Hand-over after the visit to the national postal operator.

They are renewing the drives on parcel conveyors and small goods hoists, and will buy through an open framework tender: 2,000 units a year. They want a geared asynchronous servo motor with a holding brake, complete and ready to bolt on.

**Rating:** 2.3 kW, 114 Nm at 179 rpm on the driven shaft, continuous, both directions, in halls up to 40 °C. Starts and jams reach 630 Nm. With power off it must hold 230 Nm.

**Room:** 660 mm along the conveyor, 250 mm along the driven shaft, 300 mm high. Their lifting gear takes 60 kg.

**What is already there**
- Plain 40 mm shafts without keyways, 150 mm above the bed.
- Beds with four M12 bolts, 120 mm apart along the shaft and 160 mm across it. The shaft lies 77 mm from the pair farther from the motor.
- Some stations hang the unit upright from a beam 115 mm above the shaft, on the same pattern. Others hold it by a side plate: six M10 screws on a 120 mm circle, 100 mm centring spigot.
- 400 V servo inverters with a 24 V brake output and inputs for a resolver and a winding sensor. Feedback cables end in twelve-pole M23 plugs. Power and brake cables drop from above and suit M20 glands.

**Surroundings:** IP54. Paper dust and lint settle everywhere, and nobody cleans between yearly services. A few hot halls may want forced cooling added later. People work alongside, so 75 dB(A) at 1 m is the limit. Oil must be checked and drained in place.

The tender scores energy use: gearing losses may take at most 15 % of motor power. Price counts as much as quality, so this is a middle-priced product.

We are a gear and motor works. We cannot grind tooth flanks after hardening, and we have no machine for spiral bevel teeth.

---

**Turning the corner at 23 to 1**

2.3 kW at 4100 rpm is 5.4 Nm. To get 179 rpm I need a ratio of 22.9, and 5.4 × 22.9 × 0.92 gives 114 Nm if the gearing keeps 92 %. The 630 Nm peak asks about 30 Nm of the motor, and I size the load path for that.

The room is only 250 mm along the driven shaft. The motor alone measures 325 mm from its mounting face to its rear cap, so it must lie along the conveyor and the drive must turn a corner. A worm would do it in one stage, but it slides all the time and I would expect about 80 % at this ratio. The energy limit rules it out. Bevel gears it is.

Two stages would be cheaper than three. If the last pair is 19:67, though, a 12-tooth bevel pinion would need a 78-tooth wheel. At module 3 that wheel has a radius of 117 mm, and the output axis is only 88 mm from its centre. So I put a helical pair first: 22:49, then bevel 12:35, then helical 19:67, together 22.91. The bevel wheel now clears the collar of the output shaft by 0.8 mm.

The first pair also drops the drive 64.3 mm below the motor axis, into the oil. Oil fills to the lower edge of the level hole, 44 mm below the motor axis. The motor's shaft seal stays above it, and so does the lower edge of the motor's 80 mm opening, by 4 mm. The motor can come off without draining.

All gears are case-hardened 16MnCr5. We cannot grind flanks, so the hobbed helical teeth are lapped with their mates. The bevel teeth are straight, ball milled and lapped as a pair; at 1841 rpm and 36 mm pitch diameter they run at 3.5 m/s. This will cost noise.

**Where 630 Nm goes**

The customer's shaft is plain, so the output is a hollow C45 shaft with a 40 H7 bore and a bought shrink disc rated 940 Nm. Its thinnest loaded section, 50 over 40 mm, sees 43 MPa in torsion at peak. The output wheel sits on 62 mm with 0.08 mm of interference. A thick-ring sum gives about 66 MPa of pressure, good for some 1,600 Nm at friction 0.12, with a key behind it.

The bevel wheel's seat is tighter on margin. Peak torque there is 30 × 2.23 × 2.92 = 195 Nm. The 0.025 mm fit on 28 mm carries about 190 Nm before the keyway takes its share. The key alone would see 195 / 0.014 / (12 × 3) = 387 MPa. Fit and key must share, which isn't enough to release: the fit must be tighter before this joint's torque test.

On the last pinion the tooth load is 195 / 0.0194 = 10 kN over 34 mm of face. With a form factor of 0.32 that is about 460 MPa at the root, without notch or uneven contact. Both must be worked in before I can say that the case-hardened tooth takes the peaks.

The bevel pinion hangs from two 30205 taper bearings, back to back in a turned C45 cartridge. A ground spacer sets their preload and a shim sets the mesh. Two more 30205 carry the cross shaft and two 6012 the output, adjusted with shims behind circlips.

The housing is grey iron, with 6 mm side walls. Aluminium would save weight, but over the 116.5 mm across the cross shaft's two bearings it would outgrow the steel shaft by 11e-6 × 116.5 × 50 = 0.064 mm when 50 K warmer. I set that play to 0 to 0.05 mm. At this volume the housing is sand cast round one core and milled from five sides. It has M12 feet on top and bottom, and a threaded, recessed boss on each side.

The motor's flange screws lie 77 mm from the centreline, outside the 144 mm housing. An iron adapter plate joins the two and closes the chamber of the first wheel.

**No grille for lint to choke**

A fan would shrink the motor, but its grille would fill with lint between services. I choose a closed, self-cooled motor. The frame is 6063, extruded because the fins run straight along it. It is shrunk over the stator with 0.2 mm of interference, and a pin secures the stack when hot. Eight slots in the rear shield lead towards the fins, and four M5 threads in the rear cover can carry a blower later.

Both shields are gravity die cast A356; four long tie bolts clamp them over the frame. The rear cover, terminal box, its lid and the gear cover are die cast A380, for thin walls and little machining. The stator pack is bought, and so is the rotor with its cast cage.

The brake could sit at the rear, where it is easier to reach. There, 250 mm from the located bearing, aluminium and steel would drift apart by 11e-6 × 250 × 60 = 0.17 mm, over half of its 0.3 mm gap. I put it beside the front bearing, under the terminal box.

A wave spring pushes the rotor forward with 330 N when cold. If frame and shaft warm by 60 K, it loses about 0.17 mm of its 1.2 mm squeeze and keeps some 280 N. The input pinion's thrust is 73 N at rated torque, so the gap holds in normal running. Above about 25 Nm cold or 21 Nm warm, in one direction, the rotor can shift by the 0.2 mm of play in its front bearing. Holding 230 Nm takes only 10 Nm here, but the 30 Nm peak brings about 405 N and can open the brake's gap to 0.5 mm. So a stronger spring is needed, which keeps more than this force when warm.

The glands point up towards the customer's cables. On the six-pole strip, phases take poles 1 to 3 and the brake 5 and 6, with earth between them. A clip keeps the phase leads away from the brake's armature. Resolver and winding sensor share the angled M23 socket.

**Putting it together and opening it again**

The wound stator goes into the hot frame, then the leads and the feedback socket while both ends are open. Rotor and brake are built onto the front shield; frame, rear shield and tie bolts follow.

In the gearbox, the bevel wheel is held inside while the cross shaft is pushed through it. Then comes the cartridge from the front, with the first wheel sliding on by hand under its nut. The output wheel goes in through the top and receives its shaft from the side. The adapter plate and the motor come next, then the gear cover.

Level and drain plugs are on both sides. The filler is on top, so a unit under a beam is filled before it is hung; later oil changes there need a pump at the level hole.

**Against the hand-over note**

- Speed: met, 4100 / 22.91 = 179 rpm.
- 2.3 kW and 114 Nm continuous at 40 °C: to be tested. I estimate 130 to 145 °C in the winding with clean fins, against a trip at 155 °C. Lint in the gaps between paired fins, about 3 mm wide, will eat into that, so the test has to include it. If it trips, the fins need wider gaps.
- 630 Nm peak: not shown. The bevel wheel's seat still needs its tighter fit, the rotor its stronger spring and the last pinion's root its full sum; then the seat and the motor's 30 Nm are to be tested.
- Holding 230 Nm: met, 22 × 22.9 = 504 Nm without counting friction. The brake acts through the gears, so a hoist that could fall on people needs a second brake on its drum.
- Room: met, 598 × 220 × 265 mm over cap, terminal box and feet, within 660 × 250 × 300 mm.
- 60 kg: met by calculation. The rated mass is 50 kg; my sum of the groups gives 54 kg dry plus about 1 kg of oil, so the first unit goes on the scales. An M10 thread near the centre of mass takes an eye bolt.
- Shaft, bed, beam and cable interfaces: met, with a 40 H7 bore 150 mm above the bed and 115 mm below the beam, foot holes at 120 × 160 mm, the pair farther from the motor 77 mm from the shaft, M20 glands and a twelve-pin M23 socket. Side plate: screws (six M10 on 120 mm) and centring (100 H7) met, but the plate must be open by more than 60 mm round the shaft, or 90 mm on the shrink disc's side, because the hollow shaft passes through the recess. The buyer has yet to confirm that.
- Oil check and drain in place: met on the bed, under the beam and on a side plate, though the drain hole lies a little above the floor and leaves some oil behind. A level plug is only 71 mm from the shaft's axis, so a side plate covers it unless it is cut out there. The housing therefore has a level and a drain hole on each side, and the pair away from the plate stays free; on the shrink disc's side the level plug's head lies 15 mm outside the disc's rim, so a key reaches it. That costs two more plugs and their machining.
- Inverters: the 390 V winding and 24 V brake suit them; whether they give 30 A at peak must be asked of the buyer.
- Later forced cooling: met as a provision; the blower itself is still to be designed.
- IP54: to be tested. Gaskets, O-rings, lip seals and rubber-coated caps close the joints and bores.
- Gearing loss: to be tested, 8 % assumed against 15 %.
- 75 dB(A): to be tested, and my main worry, with lapped flanks and straight bevel teeth. If it is louder, a spiral bevel pair must be bought in.
- Middle price: not costed; it needs quotes and machining times for 2,000 a year.

design.py (build123d, millimetres) builds the pieces and their assembly, and ends with product, the parts list, where each made piece names the folder of its shop programs. Its other words: bodies: what moves as one, the first standing still; joins: how the copies of a body hold; joints: a tree, each at 0 in the pose drawn; couples: gears, screws, belts and cables; cables: drawn only; order: each copy with the way it comes from, and how far; show: about six seconds of the product at work; stands: false if it is held, hung or bolted down; mounted: what a wall, door or bench holds; part_of: the larger machine; yearly: how many are made in a year; spec: the ratings, loads, sizes and flows of such a product; drives: what moves each axis. Part 1 of 3:

FILE: design.py
"""Geared asynchronous servo motor: 2.3 kW cage motor with brake and resolver on a three-stage helical-bevel gearbox."""

import functools
from math import acos, atan, cos, degrees, hypot, pi, radians, sin, sqrt, tan

from build123d import *


# ---------------------------------------------------------------- general
AXIS_Z = 133  # motor axis above the feet
GASKET, GASKET_FREE = 0.5, 0.6  # flat gaskets, squeezed and as cut
PRESS, SMALL_PRESS, LARGE_PRESS = 0.04, 0.025, 0.08  # interference of press fits, added to the shaft
DOWEL_FIT, GROOVED_FIT = 0.01, 0.08  # oversize of dowels (m6), and of grooved pins and rivets
MOTOR_JOURNAL, JOURNAL = 0.012, 0.02  # interference of the bearing journals: k5 in the motor, m6 in the gearbox
STATOR_FIT, SHRINK = 0.2, 0.1  # interference of the cold stator, which loses 0.08 at full heat, and of the tightened shrink disc
SEAL_GRIP, CAP_GRIP = 0.2, 0.8  # oversize of the rubber coat on lip seals, and of the sealing rib on bore caps
PLAY, SPIGOT_PLAY, SLIDE = 0.04, 0.03, 0.01  # clearance of pilots, of the shields in the frame, and of a ground slide fit, taken off the shaft
LEAD = 0.5  # lead-in chamfer
EDGE = 0.4  # break on the open milled edges and hole mouths of the iron castings
CLEAR = {3: 3.4, 4: 4.5, 5: 5.5, 6: 6.6, 8: 9, 10: 11}
PITCH = {3: 0.5, 4: 0.7, 5: 0.8, 6: 1, 8: 1.25, 10: 1.5, 16: 1.5, 20: 1.5}
DIE_DRAFT, SAND_DRAFT, BLEND = 1.5, 1, 0.6
DIE_STOCK, GRAVITY_STOCK, SAND_STOCK = 0.5, 1.2, 2.5
CORD, CORD_GROOVE, CORD_DEPTH, CORD_AT = 2, 2.7, 1.55, 2.2  # O-rings on the spigots and in the adapter plate

# Standard parts: bore, outside, width
FRONT_BEARING, REAR_BEARING, OUTPUT_BEARING = (30, 62, 16), (25, 52, 15), (60, 95, 18)  # 6206, 6205, 6012
TAPER_BEARING, TAPER_CONE, TAPER_CUP = (25, 52, 16.25), 15, 13  # 30205
MOTOR_SEAL, OUTPUT_SEAL, BORE_CAP = (30, 47, 7), (60, 95, 10), (52, 7)  # DIN 3760
SHIM = 0.5  # packs of DIN 988 shims, made up in steps of 0.05 at assembly
BORE_SHIM = 0.65  # with each circlip on its groove's outer flank, these leave 0 to 0.05 of end play at the cross shaft and 0.05 to 0.1 at the output
# Circlips by seat diameter: groove diameter, thickness, groove width, radial width
SHAFT_CLIP = {18: (17, 1.2, 1.3, 2.4), 30: (28.6, 1.5, 1.6, 3.5), 35: (33, 1.5, 1.6, 3.9)}  # DIN 471
BORE_CLIP = {52: (55, 2, 2.15, 4.7), 95: (98.5, 3, 3.15, 8.1)}  # DIN 472
# DIN 6885 keys: width, height, length, depth in the shaft, depth in the hub
BRAKE_KEY, FIRST_KEY = (10, 8, 22, 5, 3.3), (6, 6, 18, 3.5, 2.8)  # the second serves both gears of the first stage
BEVEL_KEY, OUTPUT_KEY = (8, 7, 20, 4, 3.3), (18, 7, 32, 4.8, 2.3)

# ---------------------------------------------------------------- motor; stations run rearward from the flange face
SQUARE, FLAT = 139, 92  # the octagon: across its flats, and the length of a flat
FLANGE, FLANGE_T, FLANGE_R, FLANGE_BOLTS = 180, 14, 3, 154
RIM_L, FRAME_L, SHIELD_L = 15, 249, 21
FRAME_END = RIM_L + FRAME_L
REAR_FACE = FRAME_END + SHIELD_L
BORE, TUBE_D, WAIST = 116, 125, 113  # the waist stays as extruded, and its end stops the stator
SPIGOT_L, SPIGOT_BORE, PILOT_D = 7, 104, 80
TIE_SQUARE, TIE_BOSS, TIE_SINK, TIE_SINK_D = 91, 12, 7, 10.5  # M6 tie bolts
TIE_L, TIE_ROLLED, TIE_WIRE, TIE_HEAD, TIE_KEY = 280, 25, 5.4, (10, 6), (5, 3.3)  # head and socket as ISO 4762
FIN_TOP, FIN_T, FIN_R = 68.5, 3.2, 0.6
FIN_AT = (25.5, 32, 41.5, 47.5)
FIN_ROOTS = (58.5, 60)  # floors between the inner and the outer pair of fins
STRIP_W, STRIP_TOP, STRIP_FLOOR, SCORE_AT, SCORE_W = 29, 66, 65, 8, 1
BEAD_AT, BEAD_T, BEAD_TOP = 18, 2, 67
SEAT_X, SEAT_R, LEAD_HOLE = 64.5, 7, 18  # milled seats for box and socket
SLOT_IN, SLOT_OUT, SLOT_WEB, SLOT_R = 61.8, 66.4, 16, 1.8  # air slots in the rims
LUG_W, LUG_OUT, LUG_H, LUG_R = 34, 77, 9.5, 3
LUG_HOLE = (41, 54)  # each lug has a screw on one side of the diagonal and a blower hole on the other
LUG_SINK, LUG_SPOT = (11.5, 3.5), (13, 0.8)
COVER_D, COVER_T, COVER_WALL = 121, 4, 3
COVER_PILOT, COVER_RECESS = 110, 2
CAP, CAP_FLAT, CAP_H, CAP_DRAFT, CAP_R = 91, 59, 25.5, 6, 1.5
HUB_D, WEB_T, RIB_T = 72, 8, 6  # bearing hubs of the shields
FRONT_SEAT, SEAL_SEAT, FRONT_THROAT = -6, -12, 43
RETAINER, RETAINER_BOLTS, RETAINER_NIP, RETAINER_SINK = (54, 83, 3.42), 72, 0.2, 9  # it clamps the front bearing's outer ring, and stands clear of the shield by the nip
REAR_SEAT, REAR_THROAT = FRAME_END - 5, 42
WAVES, WAVE_STRIP, WAVE_H, WAVE_FREE, WAVE_PRESS = 3, (4.7, 0.9), 2, 3.2, 0.3

# Active parts
STACK_AT, SHEETS, SHEET_T = 102, 220, 0.5  # each pack of laminations is drawn as one solid
STACK_L = SHEETS * SHEET_T
STATOR_BORE, AIR_GAP, CORE_BORE = 70, 0.3, 36
STATOR_SLOTS, STATOR_SLOT, STATOR_MOUTH = 36, ((37.6, 1.6), (46, 2.3)), 2.2  # slot: radius and size of its two round ends
ROTOR_SLOTS, ROTOR_SLOT = 28, ((24.5, 1.2), (32, 2))  # closed slots
SKEW = 360 / STATOR_SLOTS
END_RING, PEGS, PEG, BALANCE_WASHER = (45, 69, 7), 12, (6.3, 5), (6.4, 12, 1.6)
HEAD_IN, HEAD_OUT, HEAD_L, HEAD_GAP = 73, 108, 20, 4  # end windings
STATOR_PIN, STATOR_PIN_AT = (5, 12), STACK_AT + STACK_L / 2  # keeps the stack from turning in a hot frame
SENSOR, SENSOR_AT = (14, 5, 4), (0, -45)

# Brake and resolver
BRAKE_D, BRAKE_BORE, BRAKE_L, BRAKE_FLANGE_T, BRAKE_BOLTS, BRAKE_GAP = 82, 52, 41, 6, 93, 0.3
BRAKE_COIL, ARMATURE_T, BRAKE_SPRING_T = (60, 74, 24), 5, 0.5
BRAKE_HUB, BRAKE_HUB_AT = (35, 48, 26), 54
RESOLVER_D, RESOLVER_BORE, RESOLVER_L, RESOLVER_PILOT, RESOLVER_FLANGE_T, RESOLVER_BOLTS = 52, 33, 17, 3, 3, 62
RESOLVER_SHAFT, RESOLVER_AT, RESOLVER_NUT = 12, REAR_FACE - 3, (12, 21, 7.6)  # nut GUK 12
RESOLVER_WAY, RESOLVER_WAY_AT = 12, 43  # the resolver's plug passes through it

# Inner plugs and the clip of the phase leads
PLUG_PITCH, PLUG_W, PLUG_H, PLUG_RIB, HEADER_WALL, HEADER_H = 1.5, 3, 6, 0.6, 0.8, 5
BRAKE_PLUG_AT, BRAKE_PAD = 40, 0.5  # under the lead hole, on a flat of the magnet
LEAD_CLIP, CLIP_WINDOW, LEAD_CLIP_AT, LEADS_AT = (13, 5, 7), (9.4, 3), 62, 52
CLIP_STEM, CLIP_SINK, CLIP_BARB, CLIP_SLIT = 4, (6, 2.5), 0.35, 1.4  # the slit stem snaps into a counterbore under the box's gasket

# Motor shaft
SHAFT_NOSE, SHAFT_END = -32, 307
STUB_D, STUB_OVER, STUB_PILOT = 18, 3.5, 6  # the pinion slides over the pilot and onto its key before the press fit grips
COLLAR_D, NECK_D, CENTRE_HOLE = 42, 32, 3

# Terminal box and feedback socket; heights run outward from their feet
BOX, BOX_R, BOX_H, BOX_WALL, BOX_AT, BOX_RISE = 84, 6, 51, 2.8, 43, 2.5  # the body stands higher than its foot, toward the glands
BOX_FOOT, BOX_FOOT_H, FOOT_SCREWS = (50, 37), 6, (32, 20)
BOX_BASE, BOX_BASE_H = 68, 16
PAD_H, PAD_TOP, PAD_DROP, PAD_OVER, PAD_WALL = 43, 43, 16, 1, 6.5  # the raised pad that takes the glands
GLAND_AT, GLAND_PITCH, GLAND_RING = 31, 32, 3
LID_SCREWS, LID_BOSS, LID_RIM_H, LID_H, LID_INSET, LID_CORNER = 71, 9, 7, 13.5, 2, 15
STRIP, STRIP_AT, STRIP_SEAT, STRIP_SCREWS, POLES, POLE_PITCH = (66, 18, 14), -18, 20, 58, 6, 8
TERMINAL, TERMINAL_SCREWS = (6.4, 14), 8  # 5 of creepage from pole to pole, and 13 from a phase past the earthed pole to the brake's 24 V
TERMINAL_AT, BUSH = 7, (15, 22, 1.2, 10.5)  # height of the terminals in their strip; bore, flange, its thickness and length of the lead bush
EARTH_AT, EARTH_TURN, POST_D, LUG_T, LUG_L = (29, 20), -20, 8, 0.8, 11
STUD_AT, STUD_WINDOW, STUD, STUD_THREAD = 16.5, 10, (7, 12), 8  # the earth stud stands in the frame itself, and rises through gasket and box
CORE_D, CORE_H, CORE_SQUARE = 6.5, 19.5, 73  # lightening cores under the corners
SOCKET_AT, SOCKET_OUT, SOCKET_D, SOCKET_NECK = 238, 29.5, 26, 18
SOCKET_FLANGE, SOCKET_SCREWS, SOCKET_TAPPED = (42, 26, 4), (34, 18), 4.4  # blind, so that no screw passes the seal
SOCKET_SHOULDER, SOCKET_COLLAR, SOCKET_TOP, SOCKET_THREAD, SOCKET_SEAT = 14, 21, 38, 23, 21.4  # M23 x 1
SOCKET_CORD, SOCKET_SWIVEL = 1.5, (24, 11, 2.5)  # the O-ring under the thread; diameter, height and width of the ring on the neck

# ---------------------------------------------------------------- gearing
PRESSURE_ANGLE, BACKLASH = 20, 0.1  # the hardened helical flanks are lapped instead of ground
FIRST_MODULE, FIRST_HELIX, INPUT_TEETH, FIRST_TEETH = 1.75, 15, 22, 49
BEVEL_MODULE, PINION_TEETH, BEVEL_TEETH = 3, 12, 35
BEVEL_CROWN = 0.02  # the wheel's flanks fall away by this at toe and heel; they are drawn straight
BEVEL_FACE, BEVEL_SHIFT, BEVEL_ADDENDUM, BEVEL_ROOT_R = 14, 0.3, 0.9, 1.7
LAST_MODULE, LAST_HELIX, CROSS_TEETH, OUTPUT_TEETH = 2, 12, 19, 67
RATIO = FIRST_TEETH / INPUT_TEETH * BEVEL_TEETH / PINION_TEETH * OUTPUT_TEETH / CROSS_TEETH
FIRST_CENTRES = FIRST_MODULE * (INPUT_TEETH + FIRST_TEETH) / 2 / cos(radians(FIRST_HELIX))
LAST_CENTRES = LAST_MODULE * (CROSS_TEETH + OUTPUT_TEETH) / 2 / cos(radians(LAST_HELIX))
OUTPUT_Y, OUTPUT_Z = 185, 17
CROSS_Z = -FIRST_CENTRES
CROSS_Y = OUTPUT_Y - sqrt(LAST_CENTRES**2 - (OUTPUT_Z - CROSS_Z) ** 2)
INPUT_FACE = 22
FIRST_FACE, FIRST_HUB, FIRST_BORE, PULLER_BOLTS = 20, (37, 2), 22, 62  # the wheel slides onto its key, and the nut clamps it at 100 Nm; two M8 draw it off
PINION_TOE, PINION_BACK, PINION_BACK_D = 40, 54.5, 34  # from the apex of the cones
SPACER_D, SPACER_L, NUT = 31, 9, (20, 32, 9.6)  # the spacer is ground to suit each pair of bearings; nut GUK 20
INNER_CONE = PINION_BACK + SHIM
OUTER_CONE = INNER_CONE + 2 * TAPER_BEARING[2] + SPACER_L
FIRST_END = OUTER_CONE + FIRST_HUB[1] + FIRST_FACE
CARTRIDGE_D, CARTRIDGE_THROAT, CARTRIDGE_FLANGE, CARTRIDGE_BOLTS = 62, 44, (88, 7), 75
CARTRIDGE_FROM, CARTRIDGE_SEAT = 57, 87
SPAN = 42  # from the middle to the inner faces of the side bearings
BEVEL_WEB, BEVEL_BACK, BEVEL_HUB_D, BEVEL_BORE = 19, 29, 46, 28
CROSS_FACE, CROSS_FROM, CROSS_BODY = 38, -1, 33
OUTPUT_FACE, OUTPUT_HUB, OUTPUT_BORE = 34, (74, 7), 62
HOLLOW, HOLLOW_END, OUTPUT_COLLAR = 40, 80, 68  # 40 H7 for the machine's shaft
HOLLOW_RELIEF, HOLLOW_LAND, RELIEF_RAMP = 41, 35, 2  # the middle is relieved, since the wheel's fit closes it by 0.05
DISC, DISC_AT, DISC_FLANGE_T, DISC_BOLTS, DISC_SCREWS = (50, 90, 26), 84, 7.5, 72, 8

# ---------------------------------------------------------------- gear housing; y from the flange face, z from the motor axis
ADAPTER_T, ADAPTER_DROP = 18, 127
NUT_POCKET = (38, 11.5)
ADAPTER_CORD = (45, 53.5)  # the plate is bolted iron to iron; radii of its O-ring round the motor's axis and the first wheel's
ADAPTER_SCREWS = [(x, z) for x in (-60, 60) for z in (60, -20, -104)]
ADAPTER_SINK, DOWELS, DOWEL = (15, 10), [(-60, 20), (60, -84)], (8, 20)
DOWEL_SLIP, DOWEL_SLOT = 8.02, 10  # the plate slips over the first dowel with a hole of 8 F7, and over the second with a slot of that width
DOWEL_LINE = degrees(atan((DOWELS[1][1] - DOWELS[0][1]) / (DOWELS[1][0] - DOWELS[0][0])))  # the slot points at the first dowel, so their distance may scatter
FRONT, REAR, WIDTH = FLANGE_T + ADAPTER_T, 287, 144
PAD_Z, RAIL_Z, STEP_Z, COVER_Z = 132, 128, 117.5, 122
CHANNEL_W, STEP_END, STEP_SAG, STEP_BLEND = 98, 83, 2, 4
LIFT_Y, LIFT_PLUG = 50, (10, 8)  # plugged thread for an M10 eye bolt, over the centre of mass
LIFT_THREAD, LIFT_BOSS, LIFT_BOSS_Z = 19, 24, 87
FOOT_Y, FOOT_W, FOOT_HOLE, FOOT_PAD = (102, 262), 120, 14, ((85, 126), (245, 283))  # for M12 bolts
BELLY_Z, FLOOR_Z, CEILING_Z = -129, -123, 104
PANEL_X, ROOM_X, FRONT_WALL, REAR_WALL = 45, 39, 9, 8
BOLT_SEAT, BOLT_SEAT_X, BOLT_SEAT_Z = (27, 12.7), PANEL_X + 1, (-113, 112)  # milled flats for the foot bolts' washers, with 14 round each axis for a socket
OIL_WAY_D, OIL_WAYS = 20, [(-26, -111), (26, -111)]  # through the foot of the bulkhead
POCKET_Y, POCKET_Z, POCKET_R, WEB_RIB = (53, 281), (-111, 110), 5, 7
BOSS_X, BOSS_D, BOSS_BOLTS, BOSS_LUG, CROSS_BOSS = 79, 114, 120, 24, 68
RECESS = (100, 4)  # 100 H7 centres a flange; it is bored in line with the bearing seats
CHAMBER_D, CHAMBER_L, INLET_D, BULGE_X, BULKHEAD_TOP = 100, 24, 60, 57, -18  # the chamber is milled where the first wheel runs
CHAMBER_CORE = CHAMBER_D - 2 * SAND_STOCK
BULKHEAD = (CROSS_Y - CARTRIDGE_SEAT, CROSS_Y - CARTRIDGE_FROM - 1)
OIL_PLUGS, PLUG_BOSS, PLUG_SINK = [(225, -113), (231, -37)], 32, (24, 4)  # drain and level, M16 x 1.5, on both sides, since a side plate covers one pair
PLUG_MOUTH = 118  # a drill's point breaks the seats' edges, since the level plug lies close under the side boss
HATCH, HATCH_Y, HATCH_T, HATCH_R = (95, 198), 187, 7, 8
OPENING = (70, 170)
HATCH_SCREWS = [(i * x, j * y) for x, y in ((30, 92), (41, 30)) for i in (-1, 1) for j in (-1, 1)]
HATCH_SINK, FILLER_AT, FILLER_SINK = (14, 3), (-16, 70), (24, 2.5)
PLATE, PLATE_T, PLATE_R, PLATE_AT, RIVET_PITCH, RIVET_HOLE = (55, 30), 0.46, 2, -47, 40, 2.4
MOTOR_PLATE, MOTOR_PLATE_T, MOTOR_PLATE_AT = (70, 26), 0.61, 140
LOW = (Align.CENTER, Align.CENTER, Align.MIN)
HIGH = (Align.CENTER, Align.CENTER, Align.MAX)


# ================================================================ sketches
def chamfered(corners):
    """(diameter, z) or (diameter, z, chamfer) corners as a list of (radius, z) points."""
    flat = [Vector(c[0] / 2, c[1]) for c in corners]
    points = []
    for i, (corner, p) in enumerate(zip(corners, flat)):
        near = (flat[i - 1], flat[(i + 1) % len(flat)])
        points += [p + (q - p).normalized() * corner[2] for q in near] if len(corner) > 2 else [p]
    return [(p.X, p.Y) for p in points]


def half_section(corners):
    with BuildSketch(Plane.XZ) as section:
        with BuildLine():
            Polyline(*chamfered(corners), close=True)
        make_face()
    return section.sketch


def ring_section(bore, outside, z0, z1):
    return half_section([(bore, z0), (outside, z0), (outside, z1), (bore, z1)])


def bore_leads(bore, z0, z1, lead=LEAD):
    return half_section([(0, z0), (bore + 2 * lead, z0), (bore, z0 + lead), (bore, z1 - lead), (bore + 2 * lead, z1), (0, z1)])


def stepped(start, steps):
    """Corners along a shaft from (diameter, end) steps, each with a lead-in on its outer corner."""
    corners, z = [], start
    for i, (d, end) in enumerate(steps):
        before, after = steps[i - 1][0] if i else 0, steps[i + 1][0] if i + 1 < len(steps) else 0
        corners += [(d, z, LEAD) if d > before + 3 * LEAD else (d, z), (d, end, LEAD) if d > after + 3 * LEAD else (d, end)]
        z = end
    return corners


def octagon(across, flat, radius):
    with BuildSketch() as shape:
        Rectangle(across, across)
        chamfer(shape.vertices(), (across - flat) / 2)
        fillet(shape.vertices(), radius)
    return shape.sketch


def corners_of(sketch):
    """The vertices at which an outline turns sharply."""
    ends = [(e.position_at(t), e.tangent_at(t)) for e in sketch.edges() for t in (0, 1)]
    ways = lambda v: [way for at, way in ends if (at - Vector(v)).length < 1e-4]
    return [v for v in sketch.vertices() if abs(ways(v)[0].dot(ways(v)[1])) < 0.99]


def inside_edges(part):
    """The edges at which two faces meet in a sharp inside corner."""
    normals = {}
    for face in part.faces():
        for edge in face.edges():
            normal = face.normal_at(edge @ 0.5)
            normals.setdefault(edge, []).append((normal, normal.cross(edge % 0.5)))
    return [edge for edge, sides in normals.items() if len(sides) == 2 and sides[0][1].dot(sides[1][0]) > 0.4]


def outlines(part, plane):
    """The outer borders of the faces that lie in a plane."""
    return [face.outer_wire() for face in part.faces().filter_by(plane) if abs(plane.to_local_coords(face.center()).Z) < 1e-4]


def level(z):
    return Plane.XY.offset(z)


def square_of(width, height=None):
    return [(i * width / 2, j * (height or width) / 2) for i, j in ((1, 1), (-1, 1), (-1, -1), (1, -1))]


def circle_of(diameter, count, start=0):
    return [(diameter / 2 * cos(radians(start + 360 * k / count)), diameter / 2 * sin(radians(start + 360 * k / count))) for k in range(count)]


def pinwheel(x, y):
    return [(x, y), (-y, x), (-x, -y), (y, -x)]


def tap_drill(size):
    return round(size - PITCH[size] + 0.01, 1)


def drilled(d, depth):
    """A blind hole below z = 0 that ends in the point of a 140 degree drill."""
    with BuildPart() as hole:
        revolve(half_section([(0, 0), (d, 0), (d, -depth), (0, -depth - d / 2 * tan(radians(20)))]), Axis.Z)
    return hole.part


@functools.cache
def tapped(size, depth):
    """A blind thread below z = 0; its drill goes three pitches deeper."""
    with BuildPart() as hole:
        add(drilled(tap_drill(size), depth + 3 * PITCH[size]))
        Cylinder(size / 2, depth, align=HIGH)
    return hole.part


def broken_mouth(d, angle=90):
    """The countersink that breaks the edge of a hole below z = 0."""
    with BuildPart() as sink:
        Cone(d / 2 - EDGE, d / 2 + EDGE, 2 * EDGE / tan(radians(angle / 2)), align=HIGH)
    return sink.part


def keyway(key, d, z):
    """The pocket for a key in the +X side of a shaft, centred on z."""
    with BuildPart() as pocket:
        with BuildSketch(Plane.YZ.offset(d / 2 - key[3])):
            with Locations((0, z)):
                SlotOverall(key[2], key[0], rotation=90)
        extrude(amount=key[1])
    return pocket.part


def keyed_bore(key, d):
    with BuildSketch() as bore:
        Circle(d / 2)
        Rectangle(d / 2 + key[4], key[0], align=(Align.MIN, Align.CENTER))
    return bore.sketch


def shaft_groove(d, face):
    """Root diameter and limits of a DIN 471 groove whose clip lies between its loaded flank and a part at z = face."""
    root, thick, width, _ = SHAFT_CLIP[d]
    return root, face - thick, face - thick + width


def cord_groove(d, start, way):
    return (d - 2 * CORD_DEPTH, *sorted((start + way * CORD_AT, start + way * (CORD_AT + CORD_GROOVE))))


def air_slots():
    with BuildSketch() as one:
        edge = (LUG_W / 2 + 0.7) * sqrt(2)
        with BuildLine():
            Polyline((SLOT_WEB / 2, SLOT_WEB / 2 + edge), (SLOT_OUT - edge, SLOT_OUT), (SLOT_WEB / 2, SLOT_OUT), close=True)
        make_face()
        Circle(SLOT_IN, mode=Mode.SUBTRACT)
        fillet(one.vertices(), SLOT_R)
        mirror(about=Plane.YZ)
    with BuildSketch() as slots:
        with PolarLocations(0, 4):
            add(one.sketch)
    return slots.sketch


def pear(ends, mouth=0, mouth_at=0):
    """Two round ends with straight sides, along +X; a lamination slot has its mouth toward the air gap."""
    (near, small), (far, large) = ends
    lean = (large - small) / (far - near)
    rise = sqrt(1 - lean**2)
    a, b = (near - small * lean, small * rise), (far - large * lean, large * rise)
    with BuildSketch() as slot:
        with BuildLine():
            Line(a, b)
            ThreePointArc(b, (far + large, 0), (b[0], -b[1]))
            Line((b[0], -b[1]), (a[0], -a[1]))
            ThreePointArc((a[0], -a[1]), (near - small, 0), a)
        make_face()
        if mouth:
            with Locations((((near + far) / 2 + mouth_at) / 2, 0)):
                Rectangle(abs((near + far) / 2 - mouth_at), mouth)
    return slot.sketch


# ================================================================ gear teeth
def involute(angle):
    return tan(angle) - angle


def pitch_d(module, teeth, helix):
    return module * teeth / cos(radians(helix))


def tip_d(module, teeth, helix):
    return pitch_d(module, teeth, helix) + 2 * module


def twist(module, teeth, helix, length):
    return degrees(2 * length * tan(radians(helix)) / pitch_d(module, teeth, helix))


def helical_teeth(module, teeth, helix, face):
    """A helical gear from z = 0 to face, with a tooth on +X at z = 0; a positive helix is right-handed."""
    pitch = pitch_d(module, teeth, helix) / 2
    alpha = atan(tan(radians(PRESSURE_ANGLE)) / cos(radians(helix)))
    base, root, tip = pitch * cos(alpha), pitch - 1.25 * module, pitch + module
    start = max(base, root)
    half = lambda r: pi / 2 / teeth - BACKLASH / 2 / pitch + involute(alpha) - involute(acos(min(base / r, 1)))
    polar = lambda r, a: (r * cos(a), r * sin(a))
    radii = [root] * (root < base) + [start + (tip - start) * k / 4 for k in range(5)]
    with BuildLine() as tooth:
        Spline(*[polar(r, -half(r)) for r in radii])
        ThreePointArc(polar(tip, -half(tip)), polar(tip, 0), polar(tip, half(tip)))
        Spline(*[polar(r, half(r)) for r in reversed(radii)])
        ThreePointArc(polar(root, half(root)), polar(root, pi / teeth), polar(root, 2 * pi / teeth - half(root)))
    outline = Wire([edge.rotate(Axis.Z, 360 * k / teeth) for k in range(teeth) for edge in tooth.edges()])
    return Solid.extrude_linear_with_rotation(Face(outline), (0, 0, 0), (0, 0, face), twist(module, teeth, helix, face))


CONE_LENGTH = BEVEL_MODULE * hypot(PINION_TEETH, BEVEL_TEETH) / 2
TOE = 1 - BEVEL_FACE / CONE_LENGTH


def cone_angle(teeth):
    return atan(teeth / (PINION_TEETH + BEVEL_TEETH - teeth))


def heel(teeth, height, side=0):
    """A point on the back cone, height above the pitch circle; the apex is the origin and the gear lies toward +Z."""
    cone = cone_angle(teeth)
    return Vector(CONE_LENGTH * sin(cone) + height * cos(cone), side, CONE_LENGTH * cos(cone) - height * sin(cone))


def bevel_shift(teeth):
    return BEVEL_SHIFT if teeth == PINION_TEETH else -BEVEL_SHIFT


def bevel_tip(teeth):
    return heel(teeth, (BEVEL_ADDENDUM + bevel_shift(teeth)) * BEVEL_MODULE)


def bevel_flank(teeth):
    """Half a tooth gap at the heel as (height, side) points: the bottom of its round root, then the involute."""
    alpha, pitch = radians(PRESSURE_ANGLE), CONE_LENGTH * tan(cone_angle(teeth))
    base = pitch * cos(alpha)
    gap = BEVEL_MODULE * (pi / 2 - 2 * bevel_shift(teeth) * tan(alpha)) + BACKLASH
    opening = gap / 2 / pitch - involute(alpha)
    seat = (3 * (BEVEL_ROOT_R / base - opening)) ** (1 / 3)
    for _ in range(8):
        seat -= (involute(seat) - BEVEL_ROOT_R / base + opening) / tan(seat) ** 2
    first = tan(seat) - BEVEL_ROOT_R / base
    last = sqrt((pitch + (BEVEL_ADDENDUM + bevel_shift(teeth) + 0.3) * BEVEL_MODULE) ** 2 - base**2) / base
    points = [(base / cos(seat) - BEVEL_ROOT_R - pitch, 0)]
    for roll in (first + (last - first) * k / 8 for k in range(9)):
        r, angle = base * hypot(1, roll), opening + roll - atan(roll)
        points.append((r * cos(angle) - pitch, r * sin(angle)))
    return points


def bevel_gap(teeth):
    """The tooth gap on +X; all its lines meet in the apex."""
    root, *flank = bevel_flank(teeth)
    ends = []
    for size in (TOE - 0.06, 1.08):
        left, right = ([heel(teeth, h, way * s) * size for h, s in flank] for way in (1, -1))
        with BuildLine() as outline:
            Spline(*left[::-1])
            ThreePointArc(left[0], heel(teeth, *root) * size, right[0])
            Spline(*right)
            Line(right[-1], left[-1])
        ends.append(outline.wire())
    return Solid.make_loft(ends, ruled=True)


def mesh_angle(angle, teeth, toward, mate_teeth):
    """Where a tooth of the mate stands when the first gear has a tooth at angle and the mate lies toward."""
    return toward + 180 + 180 / mate_teeth - (angle - toward) * teeth / mate_teeth


# ================================================================ motor housing
def frame_section(bore):
    with BuildSketch() as side:
        up = (Align.CENTER, Align.MIN)
        Rectangle(2 * BEAD_AT + BEAD_T, STRIP_FLOOR, align=up)
        Rectangle(STRIP_W, STRIP_TOP, align=up)
        with Locations(*[(k * SCORE_AT, STRIP_TOP) for k in (-1, 0, 1)]):
            Circle(SCORE_W / 2, mode=Mode.SUBTRACT)
        for way in (-1, 1):
            with Locations((way * BEAD_AT, 0)):
                RectangleRounded(BEAD_T, BEAD_TOP, FIN_R, align=up)
            with Locations(*[(way * x, 0) for x in FIN_AT]):
                RectangleRounded(FIN_T, FIN_TOP, FIN_R, align=up)
            for (a, b), floor in zip((FIN_AT[:2], FIN_AT[2:]), FIN_ROOTS):
                with Locations((way * (a + b) / 2, 0)):
                    Rectangle(b - a, floor + (b - a - FIN_T) / 2, align=up)
                with Locations((way * (a + b) / 2, floor + (b - a - FIN_T) / 2)):
                    Circle((b - a - FIN_T) / 2, mode=Mode.SUBTRACT)
    with BuildSketch() as section:
        Circle(TUBE_D / 2)
        with PolarLocations(0, 4):
            add(side.sketch)
        with Locations(*square_of(TIE_SQUARE)):
            Circle(TIE_BOSS / 2)
            Circle(CLEAR[6] / 2, mode=Mode.SUBTRACT)
        Circle(bore / 2, mode=Mode.SUBTRACT)
    return section.sketch


FRAME_LEAD = 1  # lead-in for the O-rings
FRAME_SEATS = [(0, SPIGOT_L + 1), (STACK_AT - RIM_L, FRAME_L)]  # front shield; stator and rear shield. Both are finished in one holding
SEAT_W = 2 * BEAD_AT + BEAD_T + 8
SEATS = [(BOX_AT - RIM_L, BOX_FOOT[0] + 4), (SOCKET_AT - RIM_L, SOCKET_FLANGE[0] + 6)]
BOX_HOLES, SOCKET_HOLES = ([(SEAT_X, y, z + along) for along, y in square_of(*screws)] for (z, _), screws in zip(SEATS, (FOOT_SCREWS, SOCKET_SCREWS)))
STUD_HOLE, CLIP_HOLE = (SEAT_X, 0, BOX_AT - STUD_AT - RIM_L), (SEAT_X, 0, LEAD_CLIP_AT - RIM_L)


def under_frame(z):
    return Plane((0, -STRIP_TOP, z), x_dir=(1, 0, 0), z_dir=(0, -1, 0))


def make_frame():
    with BuildPart() as frame:
        extrude(frame_section(WAIST), FRAME_L)
        (_, register), (stop, _) = FRAME_SEATS
        mouth = BORE + 2 * FRAME_LEAD
        revolve(half_section([(0, 0), (mouth, 0), (BORE, FRAME_LEAD), (BORE, register), (0, register)]), Axis.Z, mode=Mode.SUBTRACT)
        revolve(half_section([(0, stop), (BORE, stop), (BORE, FRAME_L - FRAME_LEAD), (mouth, FRAME_L), (0, FRAME_L)]), Axis.Z, mode=Mode.SUBTRACT)
        for z, length in SEATS:
            seat = Plane((SEAT_X, 0, z), x_dir=(0, 0, -1), z_dir=(1, 0, 0))
            with BuildSketch(seat):
                RectangleRounded(length, SEAT_W, SEAT_R)
            extrude(amount=FIN_TOP - SEAT_X, mode=Mode.SUBTRACT)
            with BuildSketch(seat):
                Circle(LEAD_HOLE / 2)
            extrude(amount=-SEAT_X / 4, mode=Mode.SUBTRACT)
        with Locations(*[Plane(p, z_dir=(1, 0, 0)) for p in (*BOX_HOLES, STUD_HOLE)]):
            Cylinder(4 / 2, SEAT_X / 4, align=HIGH, mode=Mode.SUBTRACT)
        with Locations(Plane(CLIP_HOLE, z_dir=(1, 0, 0))):
            CounterBoreHole(CLIP_STEM / 2, CLIP_SINK[0] / 2, CLIP_SINK[1], SEAT_X / 4)
        with Locations(*[Plane(p, z_dir=(1, 0, 0)) for p in SOCKET_HOLES]):
            add(tapped(3, SOCKET_TAPPED), mode=Mode.SUBTRACT)
        with Locations(under_frame(STATOR_PIN_AT - RIM_L)):
            Cylinder(STATOR_PIN[0] / 2, STATOR_PIN[1], align=HIGH, mode=Mode.SUBTRACT)
    return frame.part


def shield_pockets(z, rib, turn):
    """Four cored pockets between a shield's hub and its spigot."""
    with BuildSketch() as pockets:
        Circle(SPIGOT_BORE / 2 - GRAVITY_STOCK - 1)
        Circle(HUB_D / 2, mode=Mode.SUBTRACT)
        with PolarLocations(0, 2, 0, 180):
            Rectangle(SPIGOT_BORE, rib, mode=Mode.SUBTRACT)
        fillet(pockets.vertices(), 4)
    return level(z) * Rot(0, 0, turn) * pockets.sketch


def drafted(faces, depth, angle, radius):
    """Drafted bosses or pockets: they narrow from the faces toward an end whose edge is rounded."""
    way = Vector(0, 0, 1 if depth > 0 else -1)
    shapes = []
    for face in faces:
        with BuildPart() as shape:
            extrude(face, abs(depth), dir=way)
            draft(shape.faces().filter_by(lambda f: abs(f.normal_at().Z) < 0.01), Plane(face.center(), z_dir=way), angle)
            if radius:
                fillet(shape.faces().sort_by(Axis((0, 0, 0), way))[-1].edges(), radius)
        shapes.append(shape.part)
    return shapes


@functools.cache
def front_shield_casting():
    s = GRAVITY_STOCK
    with BuildPart() as casting:
        with BuildSketch(level(-FLANGE_T - s)):
            RectangleRounded(FLANGE + 0.4, FLANGE + 0.4, FLANGE_R)
        extrude(amount=FLANGE_T + s, taper=DIE_DRAFT)
        fillet(casting.faces().sort_by(Axis.Z)[-1].edges(), 1)
        extrude(octagon(SQUARE + 0.8, FLAT + 1.5, 2), RIM_L + s, taper=DIE_DRAFT)
        with Locations(level(RIM_L + s)):
            Cone(BORE / 2 + s + 0.3, BORE / 2 + s, SPIGOT_L, align=LOW)
        with Locations(level(-FLANGE_T - s)):
            Cone(PILOT_D / 2 + s, PILOT_D / 2 + s + 0.3, SPIGOT_L, align=HIGH)
        top, mouth = RIM_L + SPIGOT_L + s, -FLANGE_T - SPIGOT_L - s
        revolve(half_section([(0, top), (SPIGOT_BORE - 2 * s, top), (SPIGOT_BORE - 2 * s - 0.6, RIM_L + s), (FRONT_BEARING[1] - 2 * s, RIM_L + s),
                              (FRONT_BEARING[1] - 2 * s - 1.6, FRONT_SEAT + s), (0, FRONT_SEAT + s)]), Axis.Z, mode=Mode.SUBTRACT)
        revolve(half_section([(0, mouth), (FRONT_THROAT - 2, mouth), (FRONT_THROAT - 3, SEAL_SEAT), (0, SEAL_SEAT)]), Axis.Z, mode=Mode.SUBTRACT)
        add(drafted(shield_pockets(RIM_L + s, 11, 45).faces(), -RIM_L - s - 2, 2, 2.5), mode=Mode.SUBTRACT)
        add(drafted((level(RIM_L + s) * air_slots()).faces(), -RIM_L + 2, DIE_DRAFT, 0), mode=Mode.SUBTRACT)
    return casting.part


FRONT_BACK = FRONT_SEAT + FRONT_BEARING[2]
RETAINER_ROOM, RETAINER_FLOOR, RETAINER_SCREWS = RETAINER[1] + 1, FRONT_BACK - RETAINER_NIP, circle_of(RETAINER_BOLTS, 4, 45)
PILOT_END = -FLANGE_T - SPIGOT_L
# Turned faces of the shields, each from the outside inward
FRONT_SHIELD_MOTOR_SIDE = [(2 * FLANGE, RIM_L), (BORE - SPIGOT_PLAY, RIM_L), (BORE - SPIGOT_PLAY, RIM_L + SPIGOT_L, 1), (SPIGOT_BORE, RIM_L + SPIGOT_L, LEAD), (SPIGOT_BORE, RIM_L),
                           (RETAINER_ROOM, RIM_L), (RETAINER_ROOM, RETAINER_FLOOR), (FRONT_BEARING[1], RETAINER_FLOOR, LEAD), (FRONT_BEARING[1], FRONT_SEAT), (FRONT_THROAT, FRONT_SEAT), (FRONT_THROAT, SEAL_SEAT - 1)]
FRONT_SHIELD_GEAR_SIDE = [(2 * FLANGE, -FLANGE_T), (PILOT_D - PLAY, -FLANGE_T), (PILOT_D - PLAY, PILOT_END, 1), (MOTOR_SEAL[1], PILOT_END, 1), (MOTOR_SEAL[1], SEAL_SEAT), (FRONT_THROAT - 4, SEAL_SEAT)]
FRONT_SHIELD_GROOVES = [cord_groove(BORE, RIM_L, 1), cord_groove(PILOT_D, -FLANGE_T, -1)]
TIE_THREAD, BRAKE_THREAD, RETAINER_THREAD, COVER_THREAD, RESOLVER_THREAD = 19, 12, 10, 12, 8.5


def turned_away(faces, beyond):
    """The ring that the lathe removes between a run of turned faces and the plane z = beyond."""
    return half_section([*faces, (0, faces[-1][1]), (0, beyond), (faces[0][0], beyond)])


def make_front_shield():
    with BuildPart() as shield:
        add(front_shield_casting())
        revolve(turned_away(FRONT_SHIELD_MOTOR_SIDE, 2 * RIM_L), Axis.Z, mode=Mode.SUBTRACT)
        revolve(turned_away(FRONT_SHIELD_GEAR_SIDE, 2 * PILOT_END), Axis.Z, mode=Mode.SUBTRACT)
        for root, z0, z1 in FRONT_SHIELD_GROOVES:
            revolve(ring_section(root, root + 4, z0, z1), Axis.Z, mode=Mode.SUBTRACT)
        with Locations(*square_of(FLANGE_BOLTS)):
            Hole(CLEAR[10] / 2)
        with Locations(level(RIM_L)):
            with Locations(*square_of(TIE_SQUARE)):
                add(tapped(6, TIE_THREAD), mode=Mode.SUBTRACT)
            with Locations(*circle_of(BRAKE_BOLTS, 4, 45)):
                add(tapped(5, BRAKE_THREAD), mode=Mode.SUBTRACT)
        with Locations(*[(x, y, RETAINER_FLOOR) for x, y in RETAINER_SCREWS]):
            add(tapped(4, RETAINER_THREAD), mode=Mode.SUBTRACT)
    return shield.part


def make_bearing_retainer():
    bore, outside, thick = RETAINER
    with BuildPart() as retainer:
        with BuildSketch():
            Circle(outside / 2)
            Circle(bore / 2, mode=Mode.SUBTRACT)
        extrude(amount=thick)
        with Locations(*[(x, y, thick) for x, y in RETAINER_SCREWS]):
            CounterSinkHole(CLEAR[4] / 2, RETAINER_SINK / 2, counter_sink_angle=90)
    return retainer.part


REAR_HUB = REAR_SEAT - FRAME_END
REAR_FLOOR = REAR_HUB + REAR_BEARING[2] + WAVE_H
RESOLVER_FACE = SHIELD_L - COVER_RECESS


def rear_air_slots():
    return drafted((level(SHIELD_L + GRAVITY_STOCK) * air_slots()).faces(), -SHIELD_L - 2 * GRAVITY_STOCK, 1, 0)


@functools.cache
def rear_shield_casting():
    s = GRAVITY_STOCK
    with BuildPart() as casting:
        extrude(level(SHIELD_L + s) * octagon(SQUARE + 0.2, FLAT + 0.5, 2), -SHIELD_L - 2 * s, taper=1)
        with Locations(level(-s)):
            Cone(BORE / 2 + s, BORE / 2 + s + 0.3, SPIGOT_L, align=HIGH)
        low = -SPIGOT_L - s
        revolve(half_section([(0, low), (SPIGOT_BORE - 2 * s, low), (SPIGOT_BORE - 2 * s - 0.4, REAR_HUB - s), (REAR_BEARING[1] - 2 * s, REAR_HUB - s),
                              (REAR_BEARING[1] - 2 * s - 1.4, REAR_FLOOR - s), (0, REAR_FLOOR - s)]), Axis.Z, mode=Mode.SUBTRACT)
        revolve(half_section([(0, SHIELD_L + s), (COVER_PILOT - 2 * s, SHIELD_L + s), (COVER_PILOT - 2 * s - 0.4, RESOLVER_FACE + s), (REAR_THROAT - 2 * s, RESOLVER_FACE + s),
                              (REAR_THROAT - 2 * s - 0.6, REAR_FLOOR + 3), (0, REAR_FLOOR + 3)]), Axis.Z, mode=Mode.SUBTRACT)
        add(drafted(shield_pockets(REAR_HUB - s, RIB_T, 0).faces(), SHIELD_L - WEB_T - REAR_HUB + s, 2, 2.5), mode=Mode.SUBTRACT)
        add(rear_air_slots(), mode=Mode.SUBTRACT)
    return casting.part


REAR_SHIELD_MOTOR_SIDE = [(2 * SQUARE, 0), (BORE - SPIGOT_PLAY, 0), (BORE - SPIGOT_PLAY, -SPIGOT_L, 1), (SPIGOT_BORE, -SPIGOT_L, LEAD), (SPIGOT_BORE, REAR_HUB),
                          (REAR_BEARING[1], REAR_HUB, LEAD), (REAR_BEARING[1], REAR_FLOOR), (REAR_THROAT, REAR_FLOOR), (REAR_THROAT, RESOLVER_FACE)]
REAR_SHIELD_COVER_SIDE = [(2 * SQUARE, SHIELD_L), (COVER_PILOT, SHIELD_L, LEAD), (COVER_PILOT, RESOLVER_FACE), (RESOLVER_D, RESOLVER_FACE, LEAD),
                          (RESOLVER_D, RESOLVER_FACE - RESOLVER_PILOT - 0.5), (REAR_THROAT - 4, RESOLVER_FACE - RESOLVER_PILOT - 0.5)]
REAR_SHIELD_GROOVE = cord_groove(BORE, 0, -1)
COVER_SCREWS, BLOWER_HOLES = pinwheel(*LUG_HOLE[::-1]), pinwheel(*LUG_HOLE)
RESOLVER_SCREWS = circle_of(RESOLVER_BOLTS, 3, 90)
RESOLVER_HOLE = circle_of(2 * RESOLVER_WAY_AT, 1, 45)[0]


def make_rear_shield():
    with BuildPart() as shield:
        add(rear_shield_casting())
        revolve(turned_away(REAR_SHIELD_MOTOR_SIDE, -SHIELD_L), Axis.Z, mode=Mode.SUBTRACT)
        revolve(turned_away(REAR_SHIELD_COVER_SIDE, 2 * SHIELD_L), Axis.Z, mode=Mode.SUBTRACT)
        root, z0, z1 = REAR_SHIELD_GROOVE
        revolve(ring_section(root, root + 4, z0, z1), Axis.Z, mode=Mode.SUBTRACT)
        with Locations(level(SHIELD_L)):
            with Locations(*square_of(TIE_SQUARE)):
                CounterBoreHole(CLEAR[6] / 2, TIE_SINK_D / 2, TIE_SINK)
            with Locations(*COVER_SCREWS):
                add(tapped(5, COVER_THREAD), mode=Mode.SUBTRACT)
            with Locations(RESOLVER_HOLE):
                Hole(RESOLVER_WAY / 2)
        with Locations(level(RESOLVER_FACE)):
            with Locations(*RESOLVER_SCREWS):
                add(tapped(4, RESOLVER_THREAD), mode=Mode.SUBTRACT)
    return shield.part


def tie_bolt_blank(tip=TIE_WIRE):
    shank = [(tip, -TIE_L, LEAD), (tip, TIE_ROLLED - TIE_L)] + [(TIE_WIRE, TIE_ROLLED - TIE_L)] * (tip > TIE_WIRE)
    return [(0, -TIE_L), *shank, (TIE_WIRE, 0, 0.3), (TIE_HEAD[0], 0, 0.3), (*TIE_HEAD, LEAD), (0, TIE_HEAD[1])]


def make_tie_bolt():
    with BuildPart() as bolt:
        revolve(half_section(tie_bolt_blank(6)), Axis.Z)
        extrude(hexagon(TIE_KEY[0], TIE_HEAD[1]), -TIE_KEY[1], mode=Mode.SUBTRACT)
    return bolt.part


def lug_cross():
    with BuildSketch() as lugs:
        with PolarLocations(0, 2, 45, 180):
            RectangleRounded(2 * LUG_OUT, LUG_W, LUG_R)
    return lugs.sketch


@functools.cache
def rear_cover_casting():
    with BuildPart() as casting:
        Cone(COVER_D / 2, COVER_D / 2 - 0.12, COVER_T, align=LOW)
        fillet(casting.faces().sort_by(Axis.Z)[-1].edges(), 1)
        for turn in (45, -45):
            with BuildPart(mode=Mode.PRIVATE) as lugs:
                with BuildSketch():
                    RectangleRounded(2 * LUG_OUT, LUG_W, LUG_R, rotation=turn)
                extrude(amount=LUG_H, taper=3)
                fillet(lugs.faces().sort_by(Axis.Z)[-1].edges(), 1)
            add(lugs.part)
        add(drafted(octagon(CAP, CAP_FLAT, 5).faces(), CAP_H, CAP_DRAFT, CAP_R))
        Cone(COVER_PILOT / 2 - 0.25, COVER_PILOT / 2 - 0.1, COVER_RECESS, align=HIGH)
        with Locations(level(-COVER_RECESS)):
            Cone(COVER_PILOT / 2 - 2.5, COVER_PILOT / 2 - 2.8, COVER_RECESS, align=LOW, mode=Mode.SUBTRACT)
        add(drafted(octagon(CAP - 2 * COVER_WALL, CAP_FLAT - COVER_WALL, 5).faces(), CAP_H - COVER_WALL, CAP_DRAFT, CAP_R), mode=Mode.SUBTRACT)
        with Locations(level(LUG_H)):
            for places, (d, depth) in ((COVER_SCREWS, LUG_SINK), (BLOWER_HOLES, LUG_SPOT)):
                with Locations(*places):
                    Cone(d / 2 - depth / 10, d / 2, depth, align=HIGH, mode=Mode.SUBTRACT)
        fillet(inside_edges(casting.part), BLEND)
    return casting.part


def make_rear_cover():
    with BuildPart() as cover:
        add(rear_cover_casting())
        with Locations(*COVER_SCREWS):
            Hole(CLEAR[5] / 2)
        with Locations(*BLOWER_HOLES):
            Hole(5 / 2)
    return cover.part


def make_rear_cover_gasket():
    with BuildPart() as gasket:
        with BuildSketch():
            Circle(COVER_D / 2)
            add(lug_cross())
            Circle(COVER_PILOT / 2 + BLEND, mode=Mode.SUBTRACT)
            with Locations(*COVER_SCREWS):
                Circle(CLEAR[5] / 2, mode=Mode.SUBTRACT)
        extrude(amount=GASKET_FREE)
    return gasket.part


# ================================================================ terminal box
def box_outline(z, width, height, radius):
    with BuildSketch(level(z)) as outline:
        RectangleRounded(width, height, radius)
    return outline.sketch


def box_mouth(z):
    with BuildSketch(level(z)) as mouth:
        side, top = BOX / 2 - BOX_WALL - 0.3, PAD_TOP - PAD_WALL
        with Locations((0, (top - side) / 2)):
            Rectangle(2 * side, top + side)
        with Locations(*square_of(LID_SCREWS + LID_BOSS)):
            RectangleRounded(2 * LID_BOSS, 2 * LID_BOSS, LID_BOSS / 3, mode=Mode.SUBTRACT)
        fillet(corners_of(mouth.sketch_local), 2)
    return mouth.sketch


STRIP_POSTS = [(way * STRIP_SCREWS / 2, STRIP_AT) for way in (-1, 1)]
GLAND_X = (-GLAND_PITCH / 2, GLAND_PITCH / 2)
LID_THREAD, POST_THREAD = 11, 9
TO_FOOT = Pos(0, -BOX_RISE)


@functools.cache
def terminal_box_casting():
    w = BOX_WALL
    with BuildPart() as casting:
        add(drafted(box_outline(PAD_H, BOX, BOX, BOX_R).faces(), BOX_BASE_H - PAD_H, 1, 1.5))
        extrude(box_outline(PAD_H, BOX, BOX, BOX_R), BOX_H + DIE_STOCK - PAD_H, taper=DIE_DRAFT)
        add(drafted(box_outline(BOX_BASE_H, BOX_BASE, BOX_BASE, BOX_R).faces(), BOX_FOOT_H - BOX_BASE_H, DIE_DRAFT, 1.5))
        add(drafted((TO_FOOT * box_outline(BOX_FOOT_H, *BOX_FOOT, BOX_R)).faces(), -BOX_FOOT_H - DIE_STOCK, 2, 0))
        fillet(inside_edges(casting.part), BLEND)
        with BuildSketch(level(PAD_H), mode=Mode.PRIVATE) as pad:
            with Locations((-PAD_OVER / 2 - 1, PAD_TOP + 1 - PAD_DROP / 2)):
                RectangleRounded(BOX + PAD_OVER - 2, PAD_DROP, 2)
        add(drafted((level(PAD_H) * pad.sketch_local).faces(), BOX_BASE_H - PAD_H, 1, 0))
        add(drafted(box_mouth(BOX_H + DIE_STOCK).faces(), BOX_BASE_H + w - BOX_H - DIE_STOCK, DIE_DRAFT, 1), mode=Mode.SUBTRACT)
        add(drafted(box_outline(BOX_BASE_H + w, BOX_BASE - 2 * w, BOX_BASE - 2 * w, BOX_R + 3).faces(), BOX_FOOT_H - BOX_BASE_H, 3, 1.5), mode=Mode.SUBTRACT)
        add(drafted((TO_FOOT * box_outline(BOX_FOOT_H + w, BOX_FOOT[0] - 2 * w, BOX_FOOT[1] - 2 * w, BOX_R - 2)).faces(), -BOX_FOOT_H, 3, 1), mode=Mode.SUBTRACT)
        with Locations(*[(x, y, BOX_BASE_H) for x, y in square_of(CORE_SQUARE)]):
            Cone(CORE_D / 2, CORE_D / 2 - 0.5, CORE_H, align=LOW, mode=Mode.SUBTRACT)
        with Locations(*[(x, y, BOX_H + DIE_STOCK) for x, y in square_of(LID_SCREWS)]):
            Cone(tap_drill(4) / 2 - 0.35, tap_drill(4) / 2 - 0.1, LID_THREAD - 3, align=HIGH, mode=Mode.SUBTRACT)
        with Locations(level(BOX_FOOT_H + 1)):  # posts for the terminal strip and the earth screw
            for places, top in ((STRIP_POSTS, STRIP_SEAT), ([EARTH_AT], STRIP_SEAT + DIE_STOCK)):
                with Locations(*places):
                    Cone(POST_D / 2 + 0.4, POST_D / 2, top - BOX_FOOT_H - 1, align=LOW)
    return casting.part

def make_terminal_box():
    with BuildPart() as box:
        add(terminal_box_casting())
        split(bisect_by=level(BOX_H), keep=Keep.BOTTOM)
        split(bisect_by=level(0), keep=Keep.TOP)
        with Locations(Plane((0, PAD_TOP, GLAND_AT), z_dir=(0, 1, 0))):
            Box(2 * BOX, 2 * BOX, 3, align=LOW, mode=Mode.SUBTRACT)
        with Locations(*[Plane((x, PAD_TOP, GLAND_AT), z_dir=(0, 1, 0)) for x in GLAND_X]):
            Cylinder(20 / 2, PAD_TOP - BOX_BASE / 2, align=HIGH, mode=Mode.SUBTRACT)
        with Locations(TO_FOOT):
            Hole(LEAD_HOLE / 2)
            with Locations(*square_of(*FOOT_SCREWS)):
                Hole(CLEAR[4] / 2)
            with Locations((STUD_AT, 0)):
                Hole(STUD_WINDOW / 2)
        with Locations((*EARTH_AT, STRIP_SEAT)):  # faced, and kept free of paint
            Cylinder(POST_D / 2 + 1, 2 * DIE_STOCK, align=LOW, mode=Mode.SUBTRACT)
        with Locations(*[(x, y, BOX_H) for x, y in square_of(LID_SCREWS)]):
            add(tapped(4, LID_THREAD), mode=Mode.SUBTRACT)
        with Locations(*[(x, y, STRIP_SEAT) for x, y in (*STRIP_POSTS, EARTH_AT)]):
            add(tapped(4, POST_THREAD), mode=Mode.SUBTRACT)
    return box.part


def lid_crown(z, inset):
    with BuildSketch(level(z)) as crown:
        Rectangle(BOX - 2 * inset, BOX - 2 * inset)
        with Locations(*square_of(BOX)):
            Rectangle(2 * (LID_CORNER + inset - LID_INSET), 2 * (LID_CORNER + inset - LID_INSET), mode=Mode.SUBTRACT)
        fillet(crown.vertices(), 4)
    return crown.sketch


@functools.cache
def box_lid_casting():
    with BuildPart() as casting:
        add(drafted(box_outline(0, BOX - 0.4, BOX - 0.4, BOX_R).faces(), LID_RIM_H, DIE_DRAFT, 1))
        add(drafted(lid_crown(LID_RIM_H, LID_INSET).faces(), LID_H - LID_RIM_H, 8, 1.5))
        add(drafted(lid_crown(0, LID_INSET + BOX_WALL - 0.5).faces(), LID_H - BOX_WALL, 5, 1.5), mode=Mode.SUBTRACT)
    return casting.part


def make_box_lid():
    with BuildPart() as lid:
        add(box_lid_casting())
        with Locations(*square_of(LID_SCREWS)):
            Hole(CLEAR[4] / 2)
    return lid.part


def make_lid_gasket():
    with BuildPart() as gasket:
        with BuildSketch():
            RectangleRounded(BOX - 0.4, BOX - 0.4, BOX_R)
            add(lid_crown(0, LID_INSET + BOX_WALL), mode=Mode.SUBTRACT)
            with Locations(*square_of(LID_SCREWS)):
                Circle(CLEAR[4] / 2, mode=Mode.SUBTRACT)
        extrude(amount=GASKET_FREE)
    return gasket.part


def make_foot_gasket():
    with BuildPart() as gasket:
        with BuildSketch():
            RectangleRounded(*BOX_FOOT, BOX_R)
            Circle(LEAD_HOLE / 2, mode=Mode.SUBTRACT)
            with Locations((STUD_AT, 0)):
                Circle(STUD_WINDOW / 2, mode=Mode.SUBTRACT)
            with Locations(*square_of(*FOOT_SCREWS)):
                Circle(CLEAR[4] / 2, mode=Mode.SUBTRACT)
        extrude(amount=GASKET_FREE)
    return gasket.part


# ================================================================ stator and rotor
def make_stator_core():
    with BuildPart() as core:
        with BuildSketch():
            Circle((BORE + STATOR_FIT) / 2)
            Circle(STATOR_BORE / 2, mode=Mode.SUBTRACT)
            with PolarLocations(0, STATOR_SLOTS):
                add(pear(STATOR_SLOT, STATOR_MOUTH, STATOR_BORE / 2 - 1), mode=Mode.SUBTRACT)
        extrude(amount=STACK_L)
        with Locations(under_frame(STATOR_PIN_AT - STACK_AT)):
            Cylinder(STATOR_PIN[0] / 2, STATOR_PIN[1], align=HIGH, mode=Mode.SUBTRACT)
    return core.part


ROTOR_D = STATOR_BORE - 2 * AIR_GAP


def rotor_bars():
    with BuildSketch() as bars:
        with PolarLocations(0, ROTOR_SLOTS):
            add(pear(ROTOR_SLOT))
    return bars.sketch


def skewed(face):
    return Solid.extrude_linear_with_rotation(face, (0, 0, 0), (0, 0, STACK_L), SKEW)


def make_rotor_core():
    with BuildPart() as core:
        with BuildSketch(mode=Mode.PRIVATE) as sheet:
            Circle(ROTOR_D / 2)
            add(rotor_bars(), mode=Mode.SUBTRACT)
        add(skewed(sheet.face()))
        Hole(CORE_BORE / 2)
    return core.part


PEG_AT = circle_of((END_RING[0] + END_RING[1]) / 2, PEGS)


def end_ring():
    """Its pegs take the balancing washers; the first is peened over one."""
    (inner, outer, thick), (d, height), washer = END_RING, PEG, BALANCE_WASHER[2]
    with BuildPart() as ring:
        revolve(half_section([(inner, 0), (outer, 0), (outer - 0.4, thick, 1), (inner + 1, thick, 1)]), Axis.Z)
        with Locations(*[(x, y, thick) for x, y in PEG_AT[1:]]):
            Cone(d / 2, d / 2 - 0.2, height, align=LOW)
        with Locations((*PEG_AT[0], thick)):
            Cylinder(BALANCE_WASHER[0] / 2, washer, align=LOW)
        with Locations((*PEG_AT[0], thick + washer)):
            Cone(d / 2 + 1.2, d / 2 + 0.6, washer, align=LOW)
    return ring.part


def make_rotor_cage():
    with BuildPart() as cage:
        add([skewed(bar) for bar in rotor_bars().faces()])
        with Locations(Rot(180, 0, 0), Pos(0, 0, STACK_L)):
            add(end_ring())
    return cage.part


def make_stator_winding():
    reach = HEAD_GAP + HEAD_L / 2
    with BuildPart() as winding:
        with BuildSketch(level(-reach)):
            with PolarLocations(0, STATOR_SLOTS):
                add(pear(STATOR_SLOT))
        extrude(amount=STACK_L + 2 * reach)
        with BuildSketch(Plane.XZ):
            with Locations(*[((HEAD_IN + HEAD_OUT) / 4, z) for z in (-reach, STACK_L + reach)]):
                RectangleRounded((HEAD_OUT - HEAD_IN) / 2, HEAD_L, 6.5)
        revolve(axis=Axis.Z)
    return winding.part


def make_temperature_sensor():
    with BuildPart() as sensor:
        Box(*SENSOR, align=LOW)
        fillet(sensor.edges().filter_by(Axis.Z), 1)
    return sensor.part


BRAKE_CLIP, COLLAR_AT = BRAKE_HUB_AT - SHIM, BRAKE_HUB_AT + BRAKE_HUB[2] + SHIM
RESOLVER_END = RESOLVER_AT + RESOLVER_L
INPUT_AT = SHAFT_NOSE - INPUT_FACE
SHAFT_TIP, INPUT_KEY_AT = INPUT_AT - STUB_OVER, INPUT_AT + INPUT_FACE / 2
SHAFT_STEPS = [(STUB_D - SLIDE, INPUT_AT + STUB_PILOT), (STUB_D + JOURNAL, SHAFT_NOSE), (FRONT_BEARING[0] + MOTOR_JOURNAL, FRONT_BACK), (BRAKE_HUB[0], COLLAR_AT), (COLLAR_D, STACK_AT),
               (CORE_BORE + PRESS, STACK_AT + STACK_L + 1), (NECK_D, REAR_SEAT), (REAR_BEARING[0] + MOTOR_JOURNAL, RESOLVER_AT), (RESOLVER_SHAFT, SHAFT_END)]
SHAFT_GROOVES = [shaft_groove(STUB_D, INPUT_AT), shaft_groove(30, FRONT_SEAT), shaft_groove(35, BRAKE_CLIP), (RESOLVER_SHAFT - 1.6, RESOLVER_END - 2.5, RESOLVER_END - 0.5)]
BRAKE_KEY_AT = BRAKE_HUB_AT + BRAKE_HUB[2] / 2


def solid_shaft(start, steps):
    return half_section([(0, start), *stepped(start, steps), (0, steps[-1][1])])


def make_motor_shaft():
    with BuildPart() as shaft:
        revolve(solid_shaft(SHAFT_TIP, SHAFT_STEPS), Axis.Z)
        for root, z0, z1 in SHAFT_GROOVES:
            revolve(ring_section(root, root + 4, z0, z1), Axis.Z, mode=Mode.SUBTRACT)
        with Locations(Pos(0, 0, SHAFT_TIP), Pos(0, 0, SHAFT_END) * Rot(180, 0, 0)):
            Cone(CENTRE_HOLE * tan(radians(30)), 0, CENTRE_HOLE, align=LOW, mode=Mode.SUBTRACT)
        add(keyway(FIRST_KEY, STUB_D, INPUT_KEY_AT), mode=Mode.SUBTRACT)
        add(keyway(BRAKE_KEY, BRAKE_HUB[0], BRAKE_KEY_AT), mode=Mode.SUBTRACT)
    return shaft.part


# ================================================================ gears and shafts
def make_input_pinion():
    with BuildPart() as pinion:
        add(helical_teeth(FIRST_MODULE, INPUT_TEETH, FIRST_HELIX, INPUT_FACE))
        revolve(bore_leads(STUB_D, 0, INPUT_FACE), Axis.Z, mode=Mode.SUBTRACT)
        extrude(keyed_bore(FIRST_KEY, STUB_D), INPUT_FACE, mode=Mode.SUBTRACT)
    return pinion.part


PULLER_HOLES = circle_of(PULLER_BOLTS, 2, 90)


def make_first_wheel():
    with BuildPart() as wheel:
        add(helical_teeth(FIRST_MODULE, FIRST_TEETH, -FIRST_HELIX, FIRST_FACE))
        Cylinder(FIRST_HUB[0] / 2, FIRST_HUB[1], align=HIGH)
        revolve(bore_leads(FIRST_BORE, -FIRST_HUB[1], FIRST_FACE), Axis.Z, mode=Mode.SUBTRACT)
        extrude(keyed_bore(FIRST_KEY, FIRST_BORE), 2 * FIRST_FACE, both=True, mode=Mode.SUBTRACT)
        with Locations(*PULLER_HOLES):
            Hole(8 / 2)
    return wheel.part


TAPER_JOURNAL, OUTPUT_JOURNAL, CUP_SEAT_D = TAPER_BEARING[0] + JOURNAL, OUTPUT_BEARING[0] + JOURNAL, TAPER_BEARING[1] - PRESS
PINION_END = FIRST_END + NUT[2] + 1.5
